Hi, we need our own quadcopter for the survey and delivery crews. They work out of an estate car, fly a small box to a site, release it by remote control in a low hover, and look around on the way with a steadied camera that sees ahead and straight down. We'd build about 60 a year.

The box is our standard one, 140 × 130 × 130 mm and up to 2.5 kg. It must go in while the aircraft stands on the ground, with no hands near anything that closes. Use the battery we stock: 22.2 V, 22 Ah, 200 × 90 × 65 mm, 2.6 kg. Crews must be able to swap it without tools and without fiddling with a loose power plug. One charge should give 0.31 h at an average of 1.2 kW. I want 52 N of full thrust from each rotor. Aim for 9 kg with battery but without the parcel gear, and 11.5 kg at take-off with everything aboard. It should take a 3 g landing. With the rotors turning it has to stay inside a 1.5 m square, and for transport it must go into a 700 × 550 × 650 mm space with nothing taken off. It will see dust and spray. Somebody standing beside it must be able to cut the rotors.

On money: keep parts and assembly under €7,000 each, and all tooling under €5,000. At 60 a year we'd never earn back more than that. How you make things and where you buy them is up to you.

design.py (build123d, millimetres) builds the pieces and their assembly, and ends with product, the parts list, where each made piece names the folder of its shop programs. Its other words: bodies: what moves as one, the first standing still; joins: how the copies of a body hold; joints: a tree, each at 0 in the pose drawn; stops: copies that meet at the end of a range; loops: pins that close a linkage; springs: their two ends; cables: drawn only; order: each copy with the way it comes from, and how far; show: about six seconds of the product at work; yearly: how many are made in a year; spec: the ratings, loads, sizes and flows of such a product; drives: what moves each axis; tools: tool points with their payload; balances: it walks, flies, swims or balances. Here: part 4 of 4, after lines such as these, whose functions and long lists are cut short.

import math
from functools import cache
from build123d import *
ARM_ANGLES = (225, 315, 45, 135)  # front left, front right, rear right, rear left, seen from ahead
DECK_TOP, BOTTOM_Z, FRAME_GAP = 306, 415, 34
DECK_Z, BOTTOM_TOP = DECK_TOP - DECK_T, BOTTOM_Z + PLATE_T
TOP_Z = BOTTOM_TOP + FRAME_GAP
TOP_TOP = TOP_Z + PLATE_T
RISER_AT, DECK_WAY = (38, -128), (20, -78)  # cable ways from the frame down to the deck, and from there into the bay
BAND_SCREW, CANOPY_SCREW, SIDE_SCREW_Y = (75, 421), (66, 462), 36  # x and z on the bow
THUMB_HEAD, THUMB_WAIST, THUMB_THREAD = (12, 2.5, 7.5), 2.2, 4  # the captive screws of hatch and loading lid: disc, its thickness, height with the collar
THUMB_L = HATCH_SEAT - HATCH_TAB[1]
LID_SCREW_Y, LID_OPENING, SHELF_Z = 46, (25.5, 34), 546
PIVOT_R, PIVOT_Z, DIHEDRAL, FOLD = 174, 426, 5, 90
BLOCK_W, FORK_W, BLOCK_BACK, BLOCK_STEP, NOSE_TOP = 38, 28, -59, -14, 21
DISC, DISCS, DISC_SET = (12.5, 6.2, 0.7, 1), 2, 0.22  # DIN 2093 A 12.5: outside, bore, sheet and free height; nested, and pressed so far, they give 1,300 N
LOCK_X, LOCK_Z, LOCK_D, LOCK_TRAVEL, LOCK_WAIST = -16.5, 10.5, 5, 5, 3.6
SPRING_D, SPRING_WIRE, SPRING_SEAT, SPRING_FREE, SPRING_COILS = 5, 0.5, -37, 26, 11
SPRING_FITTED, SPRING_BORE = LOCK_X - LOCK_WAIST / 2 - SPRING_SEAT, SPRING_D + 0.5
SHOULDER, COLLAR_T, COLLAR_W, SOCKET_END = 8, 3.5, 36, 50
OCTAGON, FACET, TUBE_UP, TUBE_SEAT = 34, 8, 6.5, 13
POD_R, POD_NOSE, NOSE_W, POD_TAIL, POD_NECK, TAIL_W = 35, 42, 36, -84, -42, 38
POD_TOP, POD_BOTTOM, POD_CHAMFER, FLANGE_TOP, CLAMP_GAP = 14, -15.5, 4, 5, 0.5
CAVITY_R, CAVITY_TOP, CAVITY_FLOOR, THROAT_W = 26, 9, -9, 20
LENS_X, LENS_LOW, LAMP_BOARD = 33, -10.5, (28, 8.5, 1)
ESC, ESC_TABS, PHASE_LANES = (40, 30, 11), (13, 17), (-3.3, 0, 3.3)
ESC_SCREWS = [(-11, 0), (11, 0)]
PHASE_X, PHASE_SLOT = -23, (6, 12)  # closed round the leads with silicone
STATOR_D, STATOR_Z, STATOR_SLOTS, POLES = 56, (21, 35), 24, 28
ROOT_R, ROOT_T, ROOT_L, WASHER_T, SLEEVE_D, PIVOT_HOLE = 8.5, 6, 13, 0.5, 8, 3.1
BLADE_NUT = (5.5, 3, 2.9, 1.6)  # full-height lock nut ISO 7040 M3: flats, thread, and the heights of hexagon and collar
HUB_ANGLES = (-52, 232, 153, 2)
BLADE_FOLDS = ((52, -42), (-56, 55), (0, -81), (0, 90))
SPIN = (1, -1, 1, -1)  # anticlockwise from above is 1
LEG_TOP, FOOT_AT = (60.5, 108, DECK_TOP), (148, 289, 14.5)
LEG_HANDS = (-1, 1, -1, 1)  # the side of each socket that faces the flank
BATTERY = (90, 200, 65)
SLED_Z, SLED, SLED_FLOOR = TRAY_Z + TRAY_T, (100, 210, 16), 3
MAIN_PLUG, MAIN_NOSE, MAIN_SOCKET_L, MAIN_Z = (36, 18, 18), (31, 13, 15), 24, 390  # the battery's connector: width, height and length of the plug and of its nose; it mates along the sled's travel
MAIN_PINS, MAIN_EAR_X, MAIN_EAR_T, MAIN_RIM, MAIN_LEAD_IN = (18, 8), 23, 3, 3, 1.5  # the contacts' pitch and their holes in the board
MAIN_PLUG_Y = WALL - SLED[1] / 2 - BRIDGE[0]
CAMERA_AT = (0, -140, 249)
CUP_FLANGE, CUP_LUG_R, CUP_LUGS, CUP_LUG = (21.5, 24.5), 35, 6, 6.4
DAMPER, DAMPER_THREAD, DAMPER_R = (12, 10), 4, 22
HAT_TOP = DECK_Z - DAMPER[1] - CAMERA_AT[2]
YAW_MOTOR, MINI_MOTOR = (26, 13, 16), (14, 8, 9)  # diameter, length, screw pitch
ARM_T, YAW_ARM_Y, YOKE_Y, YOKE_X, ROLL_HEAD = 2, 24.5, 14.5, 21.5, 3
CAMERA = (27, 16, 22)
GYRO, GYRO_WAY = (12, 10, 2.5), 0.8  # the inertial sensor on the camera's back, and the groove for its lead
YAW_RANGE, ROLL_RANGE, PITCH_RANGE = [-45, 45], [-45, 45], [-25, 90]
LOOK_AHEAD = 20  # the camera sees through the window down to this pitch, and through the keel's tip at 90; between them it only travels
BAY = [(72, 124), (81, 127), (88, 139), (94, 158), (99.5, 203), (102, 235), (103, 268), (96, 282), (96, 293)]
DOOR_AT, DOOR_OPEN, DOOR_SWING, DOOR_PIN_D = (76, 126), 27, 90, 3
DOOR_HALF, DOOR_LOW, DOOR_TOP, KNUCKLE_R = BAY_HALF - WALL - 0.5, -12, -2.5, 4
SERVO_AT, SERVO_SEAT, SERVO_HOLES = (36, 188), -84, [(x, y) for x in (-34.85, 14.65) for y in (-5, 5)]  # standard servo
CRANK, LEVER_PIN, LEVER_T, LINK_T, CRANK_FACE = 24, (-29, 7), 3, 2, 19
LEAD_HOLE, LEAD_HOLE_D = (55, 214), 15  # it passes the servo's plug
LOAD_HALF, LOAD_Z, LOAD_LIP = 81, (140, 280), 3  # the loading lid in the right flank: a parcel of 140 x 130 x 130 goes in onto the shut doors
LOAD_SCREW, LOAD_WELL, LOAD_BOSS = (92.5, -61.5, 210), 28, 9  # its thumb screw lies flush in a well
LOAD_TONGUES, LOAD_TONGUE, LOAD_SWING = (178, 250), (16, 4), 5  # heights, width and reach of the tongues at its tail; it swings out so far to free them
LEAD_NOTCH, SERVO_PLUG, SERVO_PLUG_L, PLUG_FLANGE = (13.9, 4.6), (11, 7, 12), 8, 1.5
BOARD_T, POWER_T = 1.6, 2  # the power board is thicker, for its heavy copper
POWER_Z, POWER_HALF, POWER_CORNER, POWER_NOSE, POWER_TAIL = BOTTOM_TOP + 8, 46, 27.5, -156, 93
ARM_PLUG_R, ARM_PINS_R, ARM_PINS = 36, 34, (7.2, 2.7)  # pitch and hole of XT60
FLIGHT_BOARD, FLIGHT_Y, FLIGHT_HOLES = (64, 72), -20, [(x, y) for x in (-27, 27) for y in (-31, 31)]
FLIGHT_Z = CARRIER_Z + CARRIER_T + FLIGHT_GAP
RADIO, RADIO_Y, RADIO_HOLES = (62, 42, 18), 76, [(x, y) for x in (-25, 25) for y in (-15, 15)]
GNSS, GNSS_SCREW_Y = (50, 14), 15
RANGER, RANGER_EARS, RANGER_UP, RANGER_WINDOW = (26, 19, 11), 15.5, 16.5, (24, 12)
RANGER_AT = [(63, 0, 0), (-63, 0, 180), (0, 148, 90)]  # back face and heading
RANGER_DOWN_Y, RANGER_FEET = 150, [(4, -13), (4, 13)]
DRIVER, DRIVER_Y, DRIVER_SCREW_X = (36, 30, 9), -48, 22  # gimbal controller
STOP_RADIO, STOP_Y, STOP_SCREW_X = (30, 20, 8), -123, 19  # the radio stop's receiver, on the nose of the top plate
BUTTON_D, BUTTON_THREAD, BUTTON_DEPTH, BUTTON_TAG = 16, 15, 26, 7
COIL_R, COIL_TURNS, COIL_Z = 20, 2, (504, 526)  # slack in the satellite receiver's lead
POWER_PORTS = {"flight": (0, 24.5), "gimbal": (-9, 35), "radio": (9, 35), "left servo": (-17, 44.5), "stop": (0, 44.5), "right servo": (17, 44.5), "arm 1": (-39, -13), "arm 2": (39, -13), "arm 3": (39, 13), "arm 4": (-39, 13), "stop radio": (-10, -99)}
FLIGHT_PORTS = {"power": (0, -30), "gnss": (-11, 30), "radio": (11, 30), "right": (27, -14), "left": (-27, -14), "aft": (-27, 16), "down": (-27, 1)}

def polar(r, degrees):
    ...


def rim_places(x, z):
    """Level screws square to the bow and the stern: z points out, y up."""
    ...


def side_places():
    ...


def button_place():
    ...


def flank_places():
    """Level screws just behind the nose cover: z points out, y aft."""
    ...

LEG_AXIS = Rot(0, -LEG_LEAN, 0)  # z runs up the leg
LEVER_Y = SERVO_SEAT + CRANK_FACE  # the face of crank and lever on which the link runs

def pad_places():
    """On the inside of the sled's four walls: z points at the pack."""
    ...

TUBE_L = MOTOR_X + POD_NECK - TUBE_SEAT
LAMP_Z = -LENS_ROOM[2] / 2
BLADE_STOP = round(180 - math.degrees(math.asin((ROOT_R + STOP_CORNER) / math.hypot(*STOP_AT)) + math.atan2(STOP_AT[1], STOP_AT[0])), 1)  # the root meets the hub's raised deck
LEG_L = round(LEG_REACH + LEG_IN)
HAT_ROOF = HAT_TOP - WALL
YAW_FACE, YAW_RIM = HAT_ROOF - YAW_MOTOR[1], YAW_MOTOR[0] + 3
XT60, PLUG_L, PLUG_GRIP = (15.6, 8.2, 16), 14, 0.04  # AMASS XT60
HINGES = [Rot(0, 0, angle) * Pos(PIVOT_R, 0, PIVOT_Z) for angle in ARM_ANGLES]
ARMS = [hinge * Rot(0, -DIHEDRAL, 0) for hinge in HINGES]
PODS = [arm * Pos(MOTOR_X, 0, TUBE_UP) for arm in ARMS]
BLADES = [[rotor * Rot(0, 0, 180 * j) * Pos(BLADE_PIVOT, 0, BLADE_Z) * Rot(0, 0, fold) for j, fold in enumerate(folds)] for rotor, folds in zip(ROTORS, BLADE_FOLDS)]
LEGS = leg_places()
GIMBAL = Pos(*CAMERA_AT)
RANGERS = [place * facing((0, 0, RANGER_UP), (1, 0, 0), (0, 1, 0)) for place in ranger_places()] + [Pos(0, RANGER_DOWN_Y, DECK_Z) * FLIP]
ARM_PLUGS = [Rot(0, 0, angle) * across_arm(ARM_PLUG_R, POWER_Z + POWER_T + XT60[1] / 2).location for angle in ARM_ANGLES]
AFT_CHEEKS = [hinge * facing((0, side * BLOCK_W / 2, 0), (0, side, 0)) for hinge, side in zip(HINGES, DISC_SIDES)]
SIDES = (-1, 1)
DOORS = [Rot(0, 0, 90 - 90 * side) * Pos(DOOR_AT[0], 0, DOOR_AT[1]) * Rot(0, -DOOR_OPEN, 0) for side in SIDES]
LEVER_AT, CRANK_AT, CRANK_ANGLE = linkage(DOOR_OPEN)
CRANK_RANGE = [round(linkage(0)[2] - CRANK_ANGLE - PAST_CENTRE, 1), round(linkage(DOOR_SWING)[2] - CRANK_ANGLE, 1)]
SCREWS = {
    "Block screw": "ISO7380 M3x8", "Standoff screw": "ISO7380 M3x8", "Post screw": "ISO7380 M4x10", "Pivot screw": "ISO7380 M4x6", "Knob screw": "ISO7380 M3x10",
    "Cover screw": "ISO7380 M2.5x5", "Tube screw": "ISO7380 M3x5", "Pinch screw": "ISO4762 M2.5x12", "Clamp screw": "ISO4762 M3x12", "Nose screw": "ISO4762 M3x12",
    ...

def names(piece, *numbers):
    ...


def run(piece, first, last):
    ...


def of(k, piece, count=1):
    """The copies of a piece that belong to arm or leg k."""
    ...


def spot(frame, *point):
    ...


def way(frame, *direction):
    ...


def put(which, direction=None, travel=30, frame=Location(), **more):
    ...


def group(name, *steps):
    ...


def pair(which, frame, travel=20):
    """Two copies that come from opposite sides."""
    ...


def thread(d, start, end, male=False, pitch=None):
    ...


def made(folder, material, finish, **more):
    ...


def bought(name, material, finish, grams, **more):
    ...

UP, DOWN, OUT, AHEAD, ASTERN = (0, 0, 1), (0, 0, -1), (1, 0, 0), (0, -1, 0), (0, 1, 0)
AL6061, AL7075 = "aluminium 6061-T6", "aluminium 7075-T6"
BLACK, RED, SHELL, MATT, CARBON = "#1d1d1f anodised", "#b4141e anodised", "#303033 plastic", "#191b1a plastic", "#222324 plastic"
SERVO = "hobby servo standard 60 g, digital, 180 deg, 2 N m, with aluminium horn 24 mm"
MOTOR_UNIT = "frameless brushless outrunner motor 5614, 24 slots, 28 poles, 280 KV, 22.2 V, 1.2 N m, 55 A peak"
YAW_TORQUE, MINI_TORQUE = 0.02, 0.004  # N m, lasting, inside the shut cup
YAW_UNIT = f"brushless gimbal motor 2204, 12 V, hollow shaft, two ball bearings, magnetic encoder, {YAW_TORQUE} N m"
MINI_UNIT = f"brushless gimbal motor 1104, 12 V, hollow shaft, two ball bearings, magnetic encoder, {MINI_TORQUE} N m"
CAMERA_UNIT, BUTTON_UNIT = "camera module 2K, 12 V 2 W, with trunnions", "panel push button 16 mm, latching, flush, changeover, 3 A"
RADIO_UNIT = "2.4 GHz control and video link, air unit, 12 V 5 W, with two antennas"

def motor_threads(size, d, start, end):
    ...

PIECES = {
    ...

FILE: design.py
    "Hinge block": made("hinge_block", AL7075, BLACK), "Hinge cover": made("hinge_cover", "aluminium 5052-H32", BLACK),
    "Hinge pin": made("hinge_pin", "stainless steel 420", "stainless steel"), "Lock bar": made("lock_bar", "stainless steel 420", "stainless steel"),
    "Lock knob": made("lock_knob", AL6061, RED), "Lock spring": made("lock_spring", "stainless spring steel 301", "stainless steel"),
    "Arm socket": made("arm_socket", AL7075, BLACK), "Pod top": made("pod_top", AL6061, BLACK), "Pod sink": made("pod_sink", AL6061, BLACK),
    "Lamp lens": made("lamp_lens", "acrylic", "clear"), "Lamp board": made("lamp_board", "FR4", "white plastic"),
    "Stator hub": made("stator_hub", AL6061, "aluminium"), "Bearing spacer": made("bearing_spacer", AL6061, "aluminium"), "Inner spacer": made("inner_spacer", AL6061, "aluminium"),
    "Bell cap": made("bell_cap", AL7075, BLACK), "Bell ring": made("bell_ring", "mild steel S235", "#242426 paint"),
    "Rotor shaft": made("rotor_shaft", "stainless steel 420", "stainless steel"), "End washer": made("end_washer", "stainless steel 304", "stainless steel"),
    "Propeller hub": made("prop_hub", AL7075, BLACK), "Hub strap": made("prop_strap", AL7075, BLACK),
    "Blade sleeve": made("blade_sleeve", "stainless steel 303", "stainless steel"), "Blade washer": made("blade_washer", "acetal (POM)", "black plastic"),
    "Leg socket": made("leg_socket", AL6061, BLACK), "Mirrored leg socket": made("mirrored_socket", AL6061, BLACK), "Foot": made("foot", "rubber EPDM", "#2a2a2a rubber"),
    "Power board": made("power_board", "FR4", "green plastic"), "Flight board": made("flight_board", "FR4", "green plastic"),
    "Sensor bracket": made("ranger_bracket", "PA12", MATT),
    # these are sintered from plain nylon powder
    "Lower shell": made("lower_shell", "PA12", SHELL), "Nose cover": made("nose_cover", "PA12", SHELL), "Battery hatch": made("hatch", "PA12", SHELL), "Nose band": made("nose_band", "PA12", SHELL),
    "Tail band": made("tail_band", "PA12", SHELL), "Side band": made("side_band", "PA12", SHELL), "Canopy": made("canopy", "PA12", SHELL), "Canopy lid": made("lid", "PA12", SHELL),
    "Chin": made("chin", "PA12", MATT), "Gimbal hat": made("gimbal_hat", "PA12", MATT), "Camera cup": made("camera_cup", "resin", "clear"),
    "Yaw arm": made("yaw_arm", "PA12", MATT), "Roll yoke": made("roll_yoke", "PA12", MATT),
    "Cargo bay": made("bay", "PA12", MATT), "Loading lid": made("loading_lid", "PA12", MATT), "Bay fairing": made("fairing", "PA12", MATT), "Door": made("door", "PA12", MATT), "Left door": made("left_door", "PA12", MATT),
    "Door pin": made("door_pin", "stainless steel 304", "stainless steel"), "Pin keeper": made("pin_keeper", "aluminium 5052-H32", "aluminium"),
    "Door lever": made("door_lever", "aluminium 5052-H32", "aluminium"), "Door link": made("door_link", "aluminium 5052-H32", BLACK), "Door strap": made("door_strap", "aluminium 5052-H32", "aluminium"),
    **{name: {"bought": size, "finish": "blackened steel" if size.startswith("TAPPING") or name == "Blade bolt" else "stainless steel"} for name, size in SCREWS.items()},
    "Knob screw": {"bought": SCREWS["Knob screw"], "material": AL7075, "finish": RED},
    "Blade nut": bought("nylon-insert lock nut M3, ISO 7040, class 10", "steel", "blackened steel", 0.5, threads=[thread(BLADE_NUT[1], (0, 0, 0), (0, 0, BLADE_NUT[2]))]),
    "Board nut": {"bought": "ISO10511 M3"}, "Deck nut": {"bought": "ISO4032 M2"}, "Insert": {"bought": "INSERT M3x5"},
    "Press nut": {"bought": "CLINCH M4"}, "Chin nut": {"bought": "CLINCH M3"}, "Friction ring": {"bought": "ORING 6.5x1"}, "Creep ring": {"bought": "ORING 19x1"},
    "Bearing circlip": bought("bore circlip DIN 472 19 x 1, groove 20 x 1.1", "spring steel", "blackened steel", 0.8),
    "Wave washer": bought("wave spring washer for bearing 626, 18.6 x 15.3 x 0.25, 25 N", "spring steel", "bright steel", 0.172, flexible=True),
    "Roll screw": bought("countersunk screw M1.6 x 5, ISO 7046, stainless", "stainless steel", "stainless steel", 0.08, threads=[thread(1.6, (0, 0, -0.7), (0, 0, -5), True)]),
    "Hatch screw": bought("captive knurled thumb screw M3 x 14, waisted, stainless", "stainless steel", "stainless steel", 3.8,
                          threads=[thread(3, (0, 0, -THUMB_L), (0, 0, -THUMB_L - THUMB_THREAD), True)]),
    "Pitch pin": {"bought": "ISO2338 2x6"}, "Bearing outer ring": {"bought": "BEARING 698"}, "Bearing inner ring": {"bought": "BEARING 698"},
    "Hinge bush": bought("wrapped composite bush 6 x 8 x 6", "mild steel strip with sintered bronze and PTFE lining", "tin-plated steel", 0.99),
    "Friction washer": bought("vulcanised fibre washer DIN 7603 A 8 x 14 x 1", "vulcanised fibre", "#3a2622 plastic", 0.13),
    "Disc spring": bought("disc spring DIN 2093 A, 12.5 x 6.2 x 0.7, 660 N", "stainless spring steel", "blackened steel", 0.51, flexible=True),
    "Cable bush": bought("nylon snap bush, cable grommet for a 15 mm hole", "pa6", "black plastic", 0.45),
    "Riser grommet": bought("rubber grommet for a 25 mm hole, 25 x 19, 2 mm panel", "rubber", "black rubber", 3, flexible=True),
    "Deck bush": bought("nylon snap bush, cable grommet for a 16 mm hole, 2.5 mm panel", "pa6", "black plastic", 0.4),
    "Board spacer": bought("aluminium round spacer M3 x 8, plain, outside 6", "aluminium", "aluminium", 0.44),
    "Carrier spacer": bought("aluminium round spacer M3 x 4, plain, outside 6", "aluminium", "aluminium", 0.22),
    "Link screw": bought("shoulder screw 4 x 2.4, M3, stainless", "stainless steel", "stainless steel", 1.3, threads=[thread(3, (0, 0, 0), (0, 0, -3), True)]),
    "Damper": bought("silicone gel vibration mount 12 x 10 M3, two tapped holes, 0.7 N/mm", "silicone rubber on steel", "black rubber", 1.8, threads=[thread(3, (0, 0, 0), (0, 0, DAMPER_THREAD)), thread(3, (0, 0, DAMPER[1]), (0, 0, DAMPER[1] - DAMPER_THREAD))]),
    "Arm tube": bought(f"carbon fibre tube 28 x 25 x {TUBE_L}, 3K twill, gloss", "carbon fibre", CARBON, 61),
    "Leg tube": bought(f"carbon fibre tube 16 x 13 x {LEG_L}, 3K twill, gloss", "carbon fibre", CARBON, 39.5),
    "Blade CCW": bought("folding propeller blade 22 x 6.6 inch, anticlockwise", "carbon fibre", "#6c6864 plastic", 29),
    "Blade CW": bought("folding propeller blade 22 x 6.6 inch, clockwise", "carbon fibre", "#6c6864 plastic", 29),
    "Stator": bought(MOTOR_UNIT, "electrical steel and copper", "copper", 165),
    "Magnet ring": bought(MOTOR_UNIT, "neodymium", "nickel", 36),
    "Speed controller": bought("brushless speed controller, potted, 22.2 V, 60 A, 5 V outlet, solder tabs", "aluminium and epoxy", "black plastic", 38, threads=[thread(3, (x, y, CAVITY_FLOOR), (x, y, CAVITY_FLOOR + 7)) for x, y in ESC_SCREWS]),
    "Battery": bought("lithium polymer battery pack 6S 22.2 V 22 Ah, two pairs of leads, with 175 A slow fuse, protection board and thermistor", "lithium polymer cells", "#3a4452 plastic", 2600),
    "Battery strap": bought("hook-and-loop battery strap 20 x 400", "fabric", "black fabric", 10, flexible=True),
    "Arm power socket": bought("XT60PW-F board socket, 60 A", "pa6 and brass", "yellow plastic", 4), "Arm power plug": bought("XT60H-M cable plug, 60 A", "pa6 and brass", "yellow plastic", 4),
    "Battery socket": bought("two-pole keyed blind-mate board socket, flanged, floating 8 mm contacts, 250 A", "pa6 and copper", "black plastic", 58),
    "Battery plug": bought("two-pole keyed blind-mate anti-spark cable plug, with ears, 8 mm contacts, 250 A", "pa6 and copper", "black plastic", 34),
    "Servo socket": bought("three-way keyed panel socket, snap-in, 5 A", "pa6 and brass", "black plastic", 1), "Servo plug": bought("three-way keyed cable plug, 5 A", "pa6 and brass", "black plastic", 1),
    "Radio": bought(RADIO_UNIT, "aluminium", "dark grey paint", 74, threads=[thread(3, (x, y, 0), (x, y, 6)) for x, y in RADIO_HOLES]), "Antenna": bought(RADIO_UNIT, "abs", "black plastic", 7),
    "Satellite receiver": bought("GNSS receiver with compass, 5 V 0.5 W", "abs", "black plastic", 36, threads=[thread(3, (0, y, 0), (0, y, 7)) for y in (-GNSS_SCREW_Y, GNSS_SCREW_Y)]),
    "Rangefinder": bought("lidar rangefinder module, 8 m, 5 V 0.35 W", "abs", "black plastic", 5),
    "Gimbal controller": bought("three-axis gimbal controller, cased, 12 V 1.5 A", "abs", "dark grey plastic", 14),
    "Stop receiver": bought("868 MHz coded remote-stop receiver, cased, built-in antenna, 5 V 20 mA, latching open-collector output, 100 m, with hand-held sender, recessed button", "abs", "black plastic", 7),
    "Safety button": bought(BUTTON_UNIT, "stainless steel 304", "stainless steel", 16, threads=[thread(BUTTON_D, (0, 0, 0), (0, 0, -BUTTON_THREAD), True, 1)]),
    "Button nut": bought("panel nut M16 x 1", "brass", "nickel", 2.4, threads=[thread(BUTTON_D, (0, 0, 0), (0, 0, 3), pitch=1)]),
    "Yaw stator": bought(YAW_UNIT, "aluminium", BLACK, 14, threads=motor_threads(YAW_MOTOR, 2, 0, 4)),
    "Yaw rotor": bought(YAW_UNIT, "aluminium", BLACK, 10, threads=motor_threads(YAW_MOTOR, 2, YAW_MOTOR[1], YAW_MOTOR[1] - 3)),
    "Roll stator": bought(MINI_UNIT, "aluminium", "aluminium", 3, threads=motor_threads(MINI_MOTOR, 1.6, 0, 4)), "Roll rotor": bought(MINI_UNIT, "aluminium", "aluminium", 2.5),
    "Pitch stator": bought(MINI_UNIT, "aluminium", "aluminium", 3, threads=motor_threads(MINI_MOTOR, 1.6, 0, 4)), "Pitch rotor": bought(MINI_UNIT, "aluminium", "aluminium", 2.5),
    "Camera": bought(CAMERA_UNIT, "aluminium", "dark grey paint", 20), "Camera lens": bought(CAMERA_UNIT, "glass", "#0c1420 plastic", 0.1),
    "Camera gyro": bought("six-axis inertial sensor (IMU) module for gimbal controllers, potted, 3.3 V 4 mA", "epoxy", "black plastic", 0.5),
    "Servo case": bought(SERVO, "pa6, glass-filled", "black plastic", 58.8), "Servo horn": bought(SERVO, "aluminium", RED, 4.5, threads=[thread(3, (CRANK, 0, CRANK_FACE), (CRANK, 0, CRANK_FACE - 5))]),
}

bodies, joins, joints, stops, springs, drives, loops, cables, arm_steps, prop_steps = {"frame": []}, [], [], [], [], [], [], [], [], []
parked, straight = {}, {}
LEG_SOCKETS, LEAVES = [f"{'Leg socket' if hand > 0 else 'Mirrored leg socket'}-{k // 2 + 1}" for k, hand in enumerate(LEG_HANDS)], ["Left door-1", "Door-1"]
for k, (hinge, arm, pod) in enumerate(zip(HINGES, ARMS, PODS)):
    n = k + 1
    one = {piece: f"{piece}-{n}" for piece in PIECES}
    blades = of(k // 2, "Blade CCW" if SPIN[k] > 0 else "Blade CW", 2)
    outer, inner, washers, rings = of(k, "Bearing outer ring", 2), of(k, "Bearing inner ring", 2), of(k, "Blade washer", 4), of(k, "Friction ring", 2)
    pivot_screws = of(k, "Pivot screw", 2)
    bodies[f"arm {n}"] = [one[p] for p in ("Arm socket", "Cable bush", "Arm tube", "Pod top", "Pod sink", "Dog screw", "Speed controller", "Lamp lens", "Lamp board", "Stator hub", "Stator", "Bearing spacer", "Bearing circlip", "Creep ring", "Wave washer")] + outer
    bodies[f"arm {n}"] += [c for p, count in (("Hinge bush", 2), ("Friction washer", 2), ("Tube screw", 2), ("Pinch screw", 2), ("Clamp screw", 4), ("Nose screw", 2), ("Controller screw", 2), ("Stator screw", 4)) for c in of(k, p, count)]
    bodies[f"lock {n}"] = [one["Lock bar"], *of(k, "Lock knob", 2), *of(k, "Knob screw", 2)]
    bodies[f"rotor {n}"] = [one[p] for p in ("Bell cap", "Bell ring", "Magnet ring", "Rotor shaft", "Inner spacer", "End washer", "Shaft screw", "Propeller hub", "Hub strap")] + inner + washers
    bodies[f"rotor {n}"] += of(k, "Hub screw", 4) + of(k, "Blade bolt", 2) + of(k, "Blade nut", 2) + of(k, "Blade sleeve", 2) + rings
    joins += [[bush, one["Arm socket"], "press"] for bush in of(k, "Hinge bush", 2)] + [[outer[1], one["Stator hub"], "press"], [one["Leg tube"], LEG_SOCKETS[k], "clamp"]]
    joins += [[washer, one["Arm socket"], "glue"] for washer in of(k, "Friction washer", 2)] + [[one["Bearing circlip"], one["Stator hub"], "snap"]]
    joins += [[one[a], one[b], how] for a, b, how in (
        ("Arm tube", "Arm socket", "clamp"), ("Arm tube", "Pod top", "clamp"), ("Arm tube", "Pod sink", "clamp"), ("Stator", "Stator hub", "glue"), ("Magnet ring", "Bell ring", "glue"),
        ("Bell ring", "Bell cap", "glue"), ("Rotor shaft", "Bell cap", "press"), ("Lamp lens", "Pod sink", "glue"), ("Lamp board", "Pod sink", "glue"),
        ("Foot", "Leg tube", "glue"), ("Cable bush", "Arm socket", "snap"), ("Speed controller", "Pod sink", "glue"))]  # the controller is bedded in heat-conducting adhesive
    joins += [[one["Arm power socket"], "Power board-1", "solder"], [one["Arm power plug"], one["Arm power socket"], "press"]]  # plugged in by hand, and held by its split contacts

    # For transport the hub is set across the arm, and both blades are laid back along it.
    park = {f"rotor {n}": (ARM_ANGLES[k] + 90 - HUB_ANGLES[k] + 180) % 360 - 180, f"blade {n}a": 90 - BLADE_FOLDS[k][0], f"blade {n}b": -90 - BLADE_FOLDS[k][1]}
    parked.update(park)
    joints += [
        {"name": f"lock {n}", "type": "slide", "on": "frame", "moves": f"lock {n}", "at": spot(hinge, LOCK_X, 0, LOCK_Z), "axis": way(hinge, -1, 0, 0), "range": [0, LOCK_TRAVEL]},
        {"name": f"fold {n}", "type": "hinge", "on": "frame", "moves": f"arm {n}", "at": spot(hinge, 0, 0, 0), "axis": way(hinge, 0, 1, 0), "range": [0, FOLD],
         "after": {f"lock {n}": LOCK_TRAVEL, **park}, "holds_by": [of(k, "Friction washer", 2)[0], one["Hinge block"]]},  # at any angle; in flight the lock bar holds it too
        {"name": f"rotor {n}", "type": "hinge", "on": f"arm {n}", "moves": f"rotor {n}", "at": spot(pod, 0, 0, STATOR_Z[0]), "axis": way(pod, *UP)}]
    stops += [{"joint": f"fold {n}", "at": at, "between": [one["Arm socket"], one["Hinge block"]]} for at in (0, FOLD)]
    stops += [{"joint": f"lock {n}", "at": at, "between": [one["Lock bar"], one["Hinge block"]]} for at in (0, LOCK_TRAVEL)]
    springs.append({"copy": one["Lock spring"], "from": ["frame", spot(hinge, SPRING_SEAT, 0, LOCK_Z)], "to": [f"lock {n}", spot(hinge, SPRING_SEAT + SPRING_FITTED, 0, LOCK_Z)]})
    drives.append({"joint": f"rotor {n}", "by": [one["Stator"], one["Magnet ring"]], "rated": 1.2, "peak": 1.8, "speed": 30600, "brake": False})  # at 5,100 rpm the propeller gives 52 N, and takes 1.5 N m
    for j, letter in enumerate("ab"):
        name, fold, other = f"blade {n}{letter}", BLADE_FOLDS[k][j], f"blade {n}{'ba'[j]}"
        bodies[name], straight[name] = [blades[j]], -fold
        ends = [round(side * BLADE_STOP - fold, 1) for side in SIDES]
        joints.append({"name": name, "type": "hinge", "on": f"rotor {n}", "moves": name, "at": spot(BLADES[k][j], 0, 0, ROOT_T / 2), "axis": way(pod, *UP), "range": ends, "holds_by": [rings[j], blades[j]]})
        stops += [{"joint": name, "at": at, "between": [blades[j], one["Propeller hub"]]} for at in ends]

    arm_steps += [
        group(f"socket {n}", put(one["Arm socket"]), *pair(of(k, "Hinge bush", 2), arm), *pair(of(k, "Friction washer", 2), arm), put(one["Cable bush"], OUT, 50, arm)),
        group(f"bell {n}", put(one["Bell cap"]), put(one["Rotor shaft"], UP, 40, pod), put(one["Bell ring"], DOWN, 30, pod), put(one["Magnet ring"], DOWN, 30, pod)),
        group(f"motor {n}", put(one["Stator hub"]), *[put(which, DOWN, 30, pod) for which in ([outer[1], inner[1]], one["Bearing spacer"], one["Bearing circlip"], one["Creep ring"])],
              put(one["Stator"], UP, 25, pod), put(f"@bell {n}", UP, 40, pod), *[put(which, DOWN, 25, pod) for which in (one["Inner spacer"], [outer[0], inner[0]], one["End washer"], one["Shaft screw"])]),
        group(f"sink {n}", put(one["Pod sink"]), put(one["Speed controller"], UP, 20, pod), put(of(k, "Controller screw", 2), DOWN, 20, pod), put(one["Lamp board"], OUT, 20, pod), put(one["Lamp lens"], OUT, 20, pod)),
        group(f"pod {n}", put(one["Pod top"]), put(one["Wave washer"], UP, 15, pod), put(f"@motor {n}", UP, 20, pod), put(of(k, "Stator screw", 4), DOWN, 25, pod)),
        group(f"whole arm {n}", put(one["Hinge block"]), put(one["Lock spring"], OUT, 50, hinge), put(one["Lock bar"], ASTERN, 45, hinge), *pair(of(k, "Lock knob", 2), hinge), *pair(of(k, "Knob screw", 2), hinge),
              put(f"@socket {n}", OUT, 40, hinge), put(one["Hinge pin"], UP, 45, AFT_CHEEKS[k]), put(pivot_screws[0], DOWN, 20, AFT_CHEEKS[k]),
              *[put(which, UP, 20, AFT_CHEEKS[k]) for which in (*of(k, "Disc spring", DISCS), pivot_screws[1])], put(one["Hinge cover"], UP), put(of(k, "Cover screw", 2), UP),
              put(one["Arm tube"], OUT, 50, arm), *pair(of(k, "Tube screw", 2), arm), put(of(k, "Pinch screw", 2), ASTERN, 25, arm),
              # The leads are drawn through from the hinge and soldered to the controller, the motor's too, while the pod's halves still lie open.
              put(f"@pod {n}", UP, 30, pod), put(one["Dog screw"], UP, 15, pod), put(f"@sink {n}", DOWN, 30, pod), put(of(k, "Nose screw", 2), DOWN, 25, pod), put(of(k, "Clamp screw", 4), UP, 25, pod))]
    prop_steps += [
        group(f"propeller {n}", put(one["Propeller hub"]), put(of(k, "Blade bolt", 2), DOWN, 25, pod), put(of(k, "Blade sleeve", 2), UP, 20, pod), put(washers[:2], UP, 20, pod), put(rings, UP, 20, pod),
              put(blades, UP, 35, pod), put(washers[2:], UP, 15, pod), put(one["Hub strap"], UP, 15, pod), put(of(k, "Blade nut", 2), UP, 15, pod)),
        put(f"@propeller {n}", UP, 30, pod), put(of(k, "Hub screw", 4), UP, 30, pod)]

bodies["yaw"] = ["Yaw rotor-1", "Yaw arm-1", "Roll stator-1", *run("Yaw screw", 3, 4), *run("Roll screw", 1, 2)]
bodies["roll"] = ["Roll rotor-1", "Roll yoke-1", "Pitch stator-1", "Pitch pin-1", *run("Gimbal screw", 1, 2)]
bodies["camera"] = ["Pitch rotor-1", "Camera-1", "Camera lens-1", "Camera gyro-1"]
for name, on, moves, axis, span, torque in (("yaw", "frame", "yaw", UP, YAW_RANGE, YAW_TORQUE), ("roll", "yaw", "roll", ASTERN, ROLL_RANGE, MINI_TORQUE), ("pitch", "roll", "camera", OUT, PITCH_RANGE, MINI_TORQUE)):
    joints.append({"name": name, "type": "hinge", "on": on, "moves": moves, "at": list(CAMERA_AT), "axis": list(axis), "range": span})
    drives.append({"joint": name, "by": [f"{name.title()} stator-1", f"{name.title()} rotor-1"], "rated": torque, "peak": 1.5 * torque, "speed": 90, "brake": False})

for k, (side, hand) in enumerate(zip(SIDES, ("left", "right"))):
    axis, (crank_screw, lever_screw) = [0, -side, 0], of(k, "Link screw", 2)
    bodies[f"{hand} door"] = [LEAVES[k], *of(k, "Door strap"), *of(k, "Door lever"), *of(k, "Lever screw", 2), lever_screw]
    bodies[f"{hand} crank"], bodies[f"{hand} link"] = [*of(k, "Servo horn"), crank_screw], of(k, "Door link")
    joints += [
        {"name": f"{hand} servo", "type": "hinge", "on": "frame", "moves": f"{hand} crank", "at": [side * SERVO_AT[0], SERVO_SEAT + 11, SERVO_AT[1]], "axis": axis, "range": CRANK_RANGE},
        {"name": f"{hand} link", "type": "hinge", "on": f"{hand} crank", "moves": f"{hand} link", "at": [side * CRANK_AT[0], LEVER_Y + 1.2, CRANK_AT[1]], "axis": axis},
        {"name": f"{hand} door", "type": "hinge", "on": "frame", "moves": f"{hand} door", "at": [side * DOOR_AT[0], 0, DOOR_AT[1]], "axis": axis}]
    joins.append([*of(k, "Door strap"), LEAVES[k], "glue"])
    stops.append({"joint": f"{hand} servo", "at": CRANK_RANGE[0], "between": [*of(k, "Servo horn"), "Cargo bay-1"]})
    loops.append({"between": [f"{hand} link", f"{hand} door"], "at": [side * LEVER_AT[0], LEVER_Y + 1.2, LEVER_AT[1]], "axis": axis})
    drives.append({"joint": f"{hand} servo", "by": [*of(k, "Servo case"), *of(k, "Servo horn")], "rated": 0.7, "peak": 2, "speed": 375, "brake": False})

joins += [[c, "Lower shell-1", "press"] for c in run("Insert", 1, 8)] + [[c, "Battery hatch-1", "press"] for c in run("Insert", 9, 10)]  # knurled, and melted in with a hot tip
joins += [["Insert-11", "Cargo bay-1", "press"], ["Insert-12", "Loading lid-1", "press"]] + [[pad, "Battery sled-1", "glue"] for pad in run("Foam pad", 1, 4)]
joins += [[c, "Deck-1", "press"] for c in run("Press nut", 1, 4) + run("Chin nut", 1, 4)] + [[c, "Deck-1", "snap"] for c in ["Deck bush-1", *run("Servo socket", 1, 2)]] + [["Riser grommet-1", "Bottom plate-1", "snap"]]
joins += [[strap, other, "tie"] for strap in run("Battery strap", 1, 2) for other in ("Battery-1", "Battery sled-1")]  # drawn tight through a ring, and closed by hook and loop
joins += [[f"{kind} plug-{n}", f"{kind} socket-{n}", "press"] for kind, n in (("Battery", 1), ("Servo", 1), ("Servo", 2))]  # plugged in by hand, and held by its split contacts
joins += [["Battery sled-1", "Battery tray-1", "snap"], ["Battery socket-1", "Power board-1", "solder"], ["Camera gyro-1", "Camera-1", "glue"],
          ["Roll rotor-1", "Roll yoke-1", "glue"], ["Pitch rotor-1", "Camera-1", "glue"], ["Pitch pin-1", "Roll yoke-1", "glue"]]


def screw_steps(piece, first, places):
    return [put(f"{piece}-{first + i}", UP, 20, place) for i, place in enumerate(places)]


order = [
    put("Deck-1"), put([*run("Press nut", 1, 4), *run("Chin nut", 1, 4), "Deck bush-1", *run("Servo socket", 1, 2)], UP), put(run("Post", 1, 8), UP), put(run("Post screw", 1, 8), DOWN),
    put(LEG_SOCKETS, UP), put(run("Socket screw", 1, 12), DOWN),
    put("Gimbal controller-1", UP), put(run("Deck bolt", 3, 4), UP), put(run("Deck nut", 3, 4), DOWN), put("Rangefinder-4", DOWN), put(run("Deck bolt", 1, 2), DOWN), put(run("Deck nut", 1, 2), UP),
    group("camera", put("Camera-1"), put("Camera lens-1", AHEAD, 10), put("Camera gyro-1", ASTERN, 10), put(["Pitch stator-1", "Pitch rotor-1"], OUT, 10)),
    group("yoke", put("Roll yoke-1"), put(["Roll stator-1", "Roll rotor-1"], ASTERN, 10), put("@camera", AHEAD), put(run("Gimbal screw", 1, 2), OUT, 10), put("Pitch pin-1", (-1, 0, 0), 10)),
    group("gimbal", put("Gimbal hat-1"), put(run("Damper", 5, 8), UP), put(run("Damper screw", 5, 8), DOWN), put(["Yaw stator-1", "Yaw rotor-1"], DOWN), put(run("Yaw screw", 1, 2), UP),
          put("Yaw arm-1", DOWN), put(run("Yaw screw", 3, 4), DOWN, 50), put("@yoke", DOWN), put(run("Roll screw", 1, 2), ASTERN, 15), put("Camera cup-1", DOWN, 50), put(run("Cup screw", 1, CUP_LUGS), DOWN, 60)),
    put("@gimbal", DOWN), put(run("Mount screw", 1, 4), UP),
    put("Chin-1", DOWN, 100), put(run("Chin screw", 1, 4), DOWN, 60),
    *[step for k, leg in enumerate(LEGS) for step in (put(of(k, "Leg tube"), DOWN, 120, leg * LEG_AXIS), put(of(k, "Leg pinch screw", 2), (0, LEG_HANDS[k], 0), 28, leg), put(of(k, "Foot"), DOWN, 35, leg * LEG_AXIS))],
    group("tray", put("Battery tray-1"), put(run("Battery rail", 1, 2), UP), put(run("Rail screw", 1, 6), DOWN)), put("@tray", UP, 100), put(run("Tray screw", 1, 4), UP),
    group("lower shell", put("Lower shell-1"), put(run("Insert", 1, 6), DOWN), put(run("Insert", 7, 8), ASTERN)), put("@lower shell", UP, 130), put(run("Shell screw", 1, 6), DOWN),
    *arm_steps,
    group("power board", put("Power board-1"), put(run("Arm power socket", 1, 4), UP), put("Battery socket-1", DOWN)),
    *[group(f"sensor {k + 1}", put(of(k, "Sensor bracket")), put(of(k, "Rangefinder"), UP, 20, place), put(of(k, "Sensor screw", 2), UP, 20, place)) for k, place in enumerate(RANGERS[:3])],
    group("avionics deck", put("Top plate-1"), put(run("Damper", 1, 4), UP), put(run("Damper screw", 1, 4), DOWN), put("Board carrier-1", UP), put(run("Carrier spacer", 1, 4), UP),
          put("Flight board-1", UP), put(run("Carrier screw", 1, 4), UP), put(["Radio-1", *run("Antenna", 1, 2)], UP), put(run("Radio screw", 1, 4), DOWN),
          put("Stop receiver-1", UP), put(run("Deck bolt", 5, 6), UP), put(run("Deck nut", 5, 6), DOWN)),
    group("centre frame", put("Bottom plate-1"), put("Riser grommet-1", UP), *[put(f"@whole arm {n}", UP, 40) for n in (1, 2, 3, 4)], put(run("Block screw", 1, 16), DOWN), put(run("Standoff", 1, 8), UP, 40), put(run("Standoff screw", 1, 8), DOWN),
          *[put(f"@sensor {n}", UP, 40) for n in (1, 2, 3)], put(run("Bracket screw", 1, 6), DOWN), put(run("Board spacer", 1, 3), UP, 40), put("@power board", UP, 80), put(run("Board bolt", 1, 5), DOWN),
          put(run("Board nut", 1, 5), UP, 45), *[put(of(k, "Arm power plug"), path=[way(place, 0, 0, 10), [0, 0, 40]]) for k, place in enumerate(ARM_PLUGS)],
          put("@avionics deck", UP), put(run("Block screw", 17, 32) + run("Standoff screw", 9, 16), UP)),
    # The leads from the deck come up the riser, and the stop button's from the tail; all are plugged in from above, through the top plate's window. The stop receiver's lead goes in through the front one.
    put("@centre frame", UP, 60), put(run("Post screw", 9, 16), UP, 60),
    group("bay", put("Cargo bay-1"), put("Insert-11", OUT, 40), *[put(of(k, "Servo case") + of(k, "Servo horn"), path=[[0, 40, 0], [0, 0, -110]]) for k in (0, 1)], put(run("Servo screw", 1, 8), ASTERN, 185),
          put(run("Door link", 1, 2), DOWN, 100), put(names("Link screw", 1, 3), ASTERN, 165),
          put("Bay fairing-1", AHEAD, 40), put(run("Fairing screw", 1, 4), AHEAD, 50), put("Bay fairing-2", ASTERN, 40), put(run("Fairing screw", 5, 8), ASTERN, 50)),
    put("@bay", DOWN, 300), put(run("Bay bolt", 1, 4), DOWN, 200), put(run("Servo plug", 1, 2), DOWN, 20),
    *[step for k in (0, 1) for step in (group(f"door {k + 1}", put(LEAVES[k]), put(of(k, "Door strap"), UP, 20, DOORS[k]), put(of(k, "Door lever"), UP), put(of(k, "Lever screw", 2), ASTERN, 160)), put(f"@door {k + 1}", DOWN, 50))],
    put(run("Door pin", 1, 2), AHEAD, 220), put(run("Pin keeper", 1, 2), AHEAD, 50), put(run("Keeper screw", 1, 2), AHEAD, 50), put(run("Pin keeper", 3, 4), ASTERN, 50), put(run("Keeper screw", 3, 4), ASTERN, 50),
    put(names("Link screw", 2, 4), ASTERN, 200),
    group("loading lid", put("Loading lid-1"), put("Insert-12", OUT)),
    put("@loading lid", turn={"at": [max(BAY)[0], LOAD_HALF - LOAD_LIP, LOAD_SCREW[2]], "axis": list(UP), "angle": LOAD_SWING}, path=[[0, -LOAD_TONGUE[1] - 1, 0], [50, 0, 0]]), put("Hatch screw-3", OUT),
    group("tail band", put("Tail band-1"), put("Safety button-1", UP, 40, button_place()), put("Button nut-1", DOWN, 35, button_place())),
    put("Nose cover-1", AHEAD, 90), *screw_steps("Flank screw", 1, flank_places()),
    put("Nose band-1", AHEAD, 90), put("@tail band", ASTERN, 90), put("Side band-1", (-1, 0, 0), 40), put("Side band-2", OUT, 40), *screw_steps("Rim screw", 1, rim_places(*BAND_SCREW) + side_places()),
    group("canopy", put("Canopy-1"), put("Satellite receiver-1", UP), put(run("Receiver screw", 1, 2), DOWN, 110), put("Canopy lid-1", UP), put(run("Lid screw", 1, 2), UP)),
    # The receiver's coiled lead is plugged in while the canopy is held above its place, and lets it be laid beside the frame.
    put("@canopy", UP, 100), *screw_steps("Rim screw", 9, rim_places(*CANOPY_SCREW)),
    *prop_steps,
    group("pack", put("Battery sled-1"), *[put(f"Foam pad-{k + 1}", UP, 10, place) for k, place in enumerate(pad_places())], put("Battery-1", UP, 70), put(run("Battery strap", 1, 2), in_place="threaded"),
          put("Battery plug-1", AHEAD), put(run("Plug screw", 1, 2), AHEAD, 45)),
    put("@pack", ASTERN, 350),
    group("hatch", put("Battery hatch-1"), put(run("Insert", 9, 10), ASTERN)), put("@hatch", ASTERN, 40), put(run("Hatch screw", 1, 2), ASTERN),
]


def cable(d, finish, *route):
    """A cable through (body, point) corners, each rounded to three and a half diameters where there is room."""
    points, through = [Vector(p) for _, p in route], []
    legs = [b - a for a, b in zip(points, points[1:])]
    for i, (body_name, _) in enumerate(route):
        before, after = legs[max(i - 1, 0)], legs[min(i, len(legs) - 1)]
        room = min(before.length * (0.95 if i == 1 else 0.48), after.length * (0.95 if i == len(legs) - 1 else 0.48))
        cut = min(3.5 * d * math.tan(math.radians(before.get_angle(after)) / 2), room)
        marks = [(points[i] - before.normalized() * cut, before), (points[i] + after.normalized() * cut, after)] if cut > 1.5 * d else [(points[i], before.normalized() + after.normalized())]
        through += [[body_name, [round(v, 2) for v in p], [round(v, 3) for v in t.normalized()]] for p, t in marks]
    return {"d": d, "finish": finish, "through": through}


def fixed(*points):
    return [("frame", p) for p in points]


def on(body_name, frame, *points):
    return [(body_name, spot(frame, *p)) for p in points]


LOOP_Z, RUN_Z = FLIGHT_Z + 15, TOP_Z - 7  # the flight board's leads leave it in soft loops; the others run under the top plate


def from_power(port, z):
    x, y = POWER_PORTS[port]
    return (x, y, POWER_Z + POWER_T + 1), (x, y, z)


def from_flight(port, z):
    x, y = FLIGHT_PORTS[port]
    return (x, y + FLIGHT_Y, FLIGHT_Z + BOARD_T + 1), (x, y + FLIGHT_Y, z)


def down_riser(lane, high, low):
    """From x and z between the plates to x and z over the deck; the lanes lie side by side, aslant."""
    x, y = (middle + aside for middle, aside in zip(RISER_AT, polar(3.3 * lane, 45)))
    return (high[0], x + y - high[0], high[1]), (x, y, high[1]), (x, y, low[1]), (low[0], x + y - low[0], low[1])


# Supply rails, all from the power board:
#   22.2 V live, 176 A at full thrust (220 A for seconds; 80 A in a loaded hover): battery with its 175 A slow fuse, four 8 AWG leads, one 250 A connector that the sled plugs in, 0.25 milliohm shunt
#   22.2 V switched: from the live rail through five P-channel transistors; on to each speed controller by XT60 and 12 AWG, 44 A (55 A peak)
#   The four converters below each draw on the live rail through a 2 A fuse of their own.
#   5 V, 3 A: flight board, satellite receiver and four rangefinders, through the 16-wire loom; stop receiver, by its own lead
#   12 V, 3 A: radio; gimbal controller and camera
#   6 V, 3 A, twice: one for each door servo
# Drives and inputs:
#   rotor motors: the speed controller in each pod, three sleeved 14 AWG phase leads, no sensors, no brake; its pulse lead comes from the flight board through the power board; it feeds the pod's lamp with 5 V
#     each arm is wired on the bench, and its two plugs go into the power board before the top plate is laid on
#   gimbal motors, their encoders and the camera: the gimbal controller, by two flat leads each (phases or supply, and signals) through the hollow shafts
#   camera gyro: the gimbal controller's I2C input and 3.3 V, by a flat lead of its own through the shafts; the controller steadies the camera by it
#   door servos: pulses from the flight board, by their own three-wire leads, which plug into the deck from inside the bay
#   stop button: a changeover, on a three-core lead with a latched plug; latched in, its run contact pulls the five transistors' gates down
#     while armed, the flight board holds them down too, by a transistor of its own (HOLD), so that chatter, a broken core or a lost plug does not stop the rotors in flight
#     let out, the run contact opens and the stop contact grounds that hold: the rotors have no supply within 50 ms, whatever the processor does
#     the flight board stays on, and arms only if it reads the switched rail; drawing the sled cuts everything
#   stop receiver: the run contact and the hold both reach ground through one more transistor on the power board, which a resistor keeps on
#     only the sender's coded signal makes the receiver turn it off, until the sled is drawn; a lost signal, lead or receiver leaves it on
lead_y, lead_z = MAIN_PLUG_Y - MAIN_PLUG[2] / 2, SLED_Z + SLED[2] + 5
plug_z, phase_z = POWER_Z + POWER_T + XT60[1] / 2 - PIVOT_Z, CAVITY_FLOOR + ESC[2] + 1.7
for side, colour in zip(SIDES, ("black rubber", "red rubber")):
    for x in (side * MAIN_PINS[0] / 2 + aside for aside in (-3.6, 3.6)):
        cables.append(cable(6.5, colour, *fixed((x, -BATTERY[1] / 2, lead_z), (x, lead_y, lead_z), (x, lead_y, MAIN_Z - MAIN_PLUG[1] / 2))))
for k, (hinge, pod) in enumerate(zip(HINGES, PODS)):
    arm, start, lane = f"arm {k + 1}", ARM_PLUG_R + XT60[2] + PLUG_L - PIVOT_R, 5.6 * (1 if k % 2 else -1)
    waves = [(TUBE_SEAT + 30 + 35 * step, TUBE_UP + 7 * lift) for step, lift in enumerate((0, 1, -1, 1, -1, 1, -1, 0))]
    for side, colour in zip(SIDES, ("black rubber", "red rubber")):  # the hump in the frame and the waves in the tube are the slack for folding
        y = side * 2.2
        cables.append(cable(4, colour, *on("frame", hinge, (start, side * 3.6, plug_z), (start + 6, side * 3.6, plug_z), (start + 24, y, 13), (BLOCK_BACK - 4, y, 1.5), (-22, y, 1.5), (-6, y, 5.8)),
                            *on(arm, ARMS[k], (TUBE_SEAT, y, TUBE_UP), *[(x, y, z) for x, z in waves]), *on(arm, pod, (POD_NECK - 12, y, 0), (POD_NECK + 8, y, -3), (-ESC[0] / 2, y, -3))))
    cables.append(cable(2, "white plastic", *fixed(*from_power(f"arm {k + 1}", POWER_Z + 17)), *on("frame", hinge, (start + 2, 1.6 * lane, 16), (start + 24, 1.3 * lane, 13), (BLOCK_BACK - 6, lane, 1.5), (-22, lane, 1.5), (-7, lane, 4.6), (0, lane, 4.6)),
                        *on(arm, ARMS[k], (SHOULDER - 1, 0.4 * lane, TUBE_UP - 3.6), (TUBE_SEAT + 6, 0, TUBE_UP - 3.4), *[(x, lane, z) for x, z in waves]), *on(arm, pod, (POD_NECK - 12, lane, 0), (POD_NECK + 8, lane, -3), (-ESC[0] / 2, lane, -3))))
    cables += [cable(3.2, "black rubber", *on(arm, pod, (ESC_TABS[0], y, phase_z), (PHASE_X - 1.1, y, phase_z), (PHASE_X - 1.1, y, STATOR_Z[0] - 2))) for y in PHASE_LANES]
    cables.append(cable(2, "red plastic", *on(arm, pod, (ESC[0] / 2, 0, LAMP_Z), (LENS_X, 0, LAMP_Z))))
for side, hand in zip(SIDES, ("left", "right")):
    (lane, y), (x, z), back = (side * DECK_WAY[0], DECK_WAY[1]), (side * LEAD_HOLE[0], LEAD_HOLE[1]), SERVO_SEAT - 22.7
    riser = down_riser(2 * side, (POWER_PORTS[f"{hand} servo"][0], RUN_Z), (lane, 322))
    cables.append(cable(3, "#d8701e plastic", *fixed(*from_power(f"{hand} servo", RUN_Z), *riser[:3], (lane, y, 322), (lane, y, DECK_TOP + PLUG_FLANGE))))
    lead = [(lane, y, DECK_TOP + PLUG_FLANGE - SERVO_PLUG[2] - SERVO_PLUG_L), (lane, y, 278), (x, y, 250), (x, y, z), (x, back + 6, z), (side * SERVO_AT[0], back, z), (side * SERVO_AT[0], back, SERVO_AT[1] + 10.1)]
    cables += [cable(1.3, colour, *fixed(*[(px + aside, py, pz) for px, py, pz in lead])) for aside, colour in ((-1.4, "#5a3418 plastic"), (0, "red plastic"), (1.4, "#d8701e plastic"))]
    cables.append(cable(2, "black plastic", *fixed(*from_flight(hand, LOOP_Z), (side * 46, 0, LOOP_Z), (side * 46, 0, BOTTOM_TOP + RANGER_UP), (side * RANGER_AT[0][0], 0, BOTTOM_TOP + RANGER_UP))))
driver_face, radio_face, radio_z = DRIVER_Y - DRIVER[1] / 2, RADIO_Y - RADIO[1] / 2, TOP_TOP + 11
coil = [(*polar(COIL_R, 180 + 45 * k), COIL_Z[0] + (COIL_Z[1] - COIL_Z[0]) * k / (8 * COIL_TURNS)) for k in range(8 * COIL_TURNS)]
ranger_riser = down_riser(1, (11, RUN_Z), (11, 320))
cables += [
    cable(4, "grey plastic", *fixed(*from_power("flight", LOOP_Z + 8), *from_flight("power", LOOP_Z + 8)[::-1])),
    cable(2.5, "black plastic", *fixed(*from_power("gimbal", RUN_Z), *down_riser(-1, (POWER_PORTS["gimbal"][0], RUN_Z), (-6, 314)), (-6, driver_face, 314))),
    cable(2.5, "blue plastic", *fixed((6, driver_face, 314), *down_riser(0, (-5, RUN_Z), (6, 314))[::-1], (-5, 40, RUN_Z), (-5, 40, radio_z), (-5, radio_face, radio_z))),
    cable(2.5, "red plastic", *fixed(*from_power("radio", radio_z), (POWER_PORTS["radio"][0], radio_face, radio_z))),
    cable(2, "red plastic", *fixed(*from_power("stop radio", TOP_TOP + STOP_RADIO[2] / 2), (POWER_PORTS["stop radio"][0], STOP_Y + STOP_RADIO[1] / 2, TOP_TOP + STOP_RADIO[2] / 2))),
    cable(2.5, "black plastic", *fixed(*from_flight("radio", LOOP_Z + 1), (16, 36, LOOP_Z + 1), (18, 42, radio_z), (18, radio_face, radio_z))),
    cable(3, "black plastic", *fixed(*from_flight("gnss", LOOP_Z + 12), *coil, (0, 0, COIL_Z[1] + 4), (0, 0, SHELF_Z + 2.5))),
    cable(2, "black plastic", *fixed(*from_flight("aft", LOOP_Z), (-39, 30, LOOP_Z), (-39, 92, 470), (-8, 116, 470), (0, 116, BOTTOM_TOP + RANGER_UP), (0, RANGER_AT[2][1], BOTTOM_TOP + RANGER_UP))),
    cable(2.5, "black plastic", *fixed(*from_power("stop", RUN_Z), (-24, 76, RUN_Z), (18, 100, RUN_Z), spot(button_place(), 0, 0, -BUTTON_DEPTH - BUTTON_TAG - 10), spot(button_place(), 0, 0, 1 - BUTTON_DEPTH - BUTTON_TAG))),
    cable(2, "black plastic", *fixed(*from_flight("down", LOOP_Z + 6), (*ranger_riser[0][:2], LOOP_Z + 6), *ranger_riser, (11, 120, 320), (0, RANGER_DOWN_Y, 320), (0, RANGER_DOWN_Y, DECK_Z))),
]


def gimbal_lead(to, lane):
    """From the controller down through the hollow shafts as far as that unit; the leads lie side by side in their lanes."""
    route = fixed((lane, driver_face, 311), (lane, CAMERA_AT[1], 311))
    if to == "yaw":
        return route + on("frame", GIMBAL, (lane, 0, HAT_TOP + 3), (math.copysign(2.6, lane), 0, HAT_ROOF - 1))
    route += on("frame", GIMBAL, (lane, 0, HAT_ROOF - 3))
    route += on("yaw", GIMBAL, (lane, 0, YAW_FACE - 3.8), (lane, YAW_ARM_Y - 2, YAW_FACE - 3.8))
    if to == "roll":
        return route + on("yaw", GIMBAL, (lane, YAW_ARM_Y - 1.5, 12), (lane, YAW_ARM_Y - 1.5, MINI_MOTOR[0] / 2 - 0.1))
    route += on("yaw", GIMBAL, (lane, YAW_ARM_Y - 2, 12), (lane, YAW_ARM_Y + 3.2, 12), (lane, YAW_ARM_Y + 3.2, 0), (lane, YAW_ARM_Y - 2, 0))
    route += on("roll", GIMBAL, (0, YOKE_Y - 0.6, lane), (YOKE_X - 6.5, YOKE_Y - 0.6, lane), (YOKE_X - 3.5, YOKE_Y - 3.5, lane))
    if to == "pitch":
        return route + on("roll", GIMBAL, (YOKE_X - 1.5, YOKE_Y - 6, lane), (YOKE_X - 1.5, MINI_MOTOR[0] / 2 - 0.1, lane))
    route += on("roll", GIMBAL, (YOKE_X, YOKE_Y, lane), (YOKE_X + 4, YOKE_Y - 5.5, lane), (YOKE_X + 4.4, 0, lane), (YOKE_X - 2, 0, lane))
    if to == "camera":
        return route + on("camera", GIMBAL, (CAMERA[0] / 2, 0, lane))
    groove, back = (CAMERA[0] - GYRO_WAY) / 2, (CAMERA[1] + GYRO[2]) / 2
    return route + on("camera", GIMBAL, (CAMERA[0] / 2 + 1, 0, lane), (groove, 0.8, lane), (groove, 2, lane), (groove, back, lane), (GYRO[0] / 2, back, lane))


for to, lane in (("yaw", 2.4), ("roll", 1.8), ("pitch", 1.2), ("camera", 0.6)):  # power on one side, signals on the other
    cables += [cable(0.5, colour, *gimbal_lead(to, side * lane)) for side, colour in zip(SIDES, ("#b06a1c plastic", "black plastic"))]
cables.append(cable(0.5, "blue plastic", *gimbal_lead("gyro", 0)))


def spin(turns):
    return {f"rotor {k + 1}": parked[f"rotor {k + 1}"] + hand * 360 * turns for k, hand in enumerate(SPIN)}


def all_four(joint, value):
    return {f"{joint} {n}": value for n in (1, 2, 3, 4)}


def servos(angle):
    return {"left servo": angle, "right servo": angle}


product = {
    "name": "Industrial delivery quadcopter",
    "yearly": 60,
    "pieces": PIECES, "bodies": bodies, "joins": joins, "joints": joints, "stops": stops, "loops": loops, "springs": springs, "drives": drives, "cables": cables, "order": order,
    "balances": True,
    "tools": [{"on": "Cargo bay-1", "at": [0, 0, 200], "payload_kg": 2.5}],  # it lies on the two shut doors
    "show": [
        {"move": {**straight, **servos(CRANK_RANGE[0])}, "seconds": 0.8},
        {"move": {**spin(2), "yaw": 35, "roll": 25, "pitch": -20}, "seconds": 1, "steady": True},
        {"move": {**spin(4), "yaw": -35, "roll": -25, "pitch": LOOK_AHEAD}, "seconds": 1, "steady": True},
        {"move": {**spin(6), "yaw": 0, "roll": 0, "pitch": 90, **servos(CRANK_RANGE[1])}, "seconds": 1, "steady": True},
        {"move": {**parked, **spin(7), "pitch": 0, **servos(CRANK_RANGE[0]), **all_four("lock", LOCK_TRAVEL)}, "seconds": 1},
        {"move": all_four("fold", FOLD), "seconds": 1.4},
    ],
    "spec": {
        "grams": 9000,
        "size": [None, None, 568], "volts": 22.2, "watts": 1200, "run_hours": 0.31,
        "loads": [{"on": "Pod top-1", "newtons": 52, "way": way(PODS[0], *UP), "at": spot(PODS[0], 0, 0, POD_TOP)},  # full thrust, the same on each arm
                  {"on": "Door-1", "newtons": 25, "way": list(DOWN), "at": spot(DOORS[1], -DOOR_AT[0] / 2, 0, DOOR_TOP)},  # half the payload at 2 g
                  {"on": "Foot-1", "newtons": 85, "way": list(UP), "at": [-FOOT_AT[0], -FOOT_AT[1], 0]}],  # landing at 3 g
        "work": [{"drive": "right servo", "by": "motor", "out": "right door", "travel": DOOR_SWING, "newtons": 470, "rated": 2000}],  # N mm: half the payload on the leaf's middle, and the servo's stall
    },
}
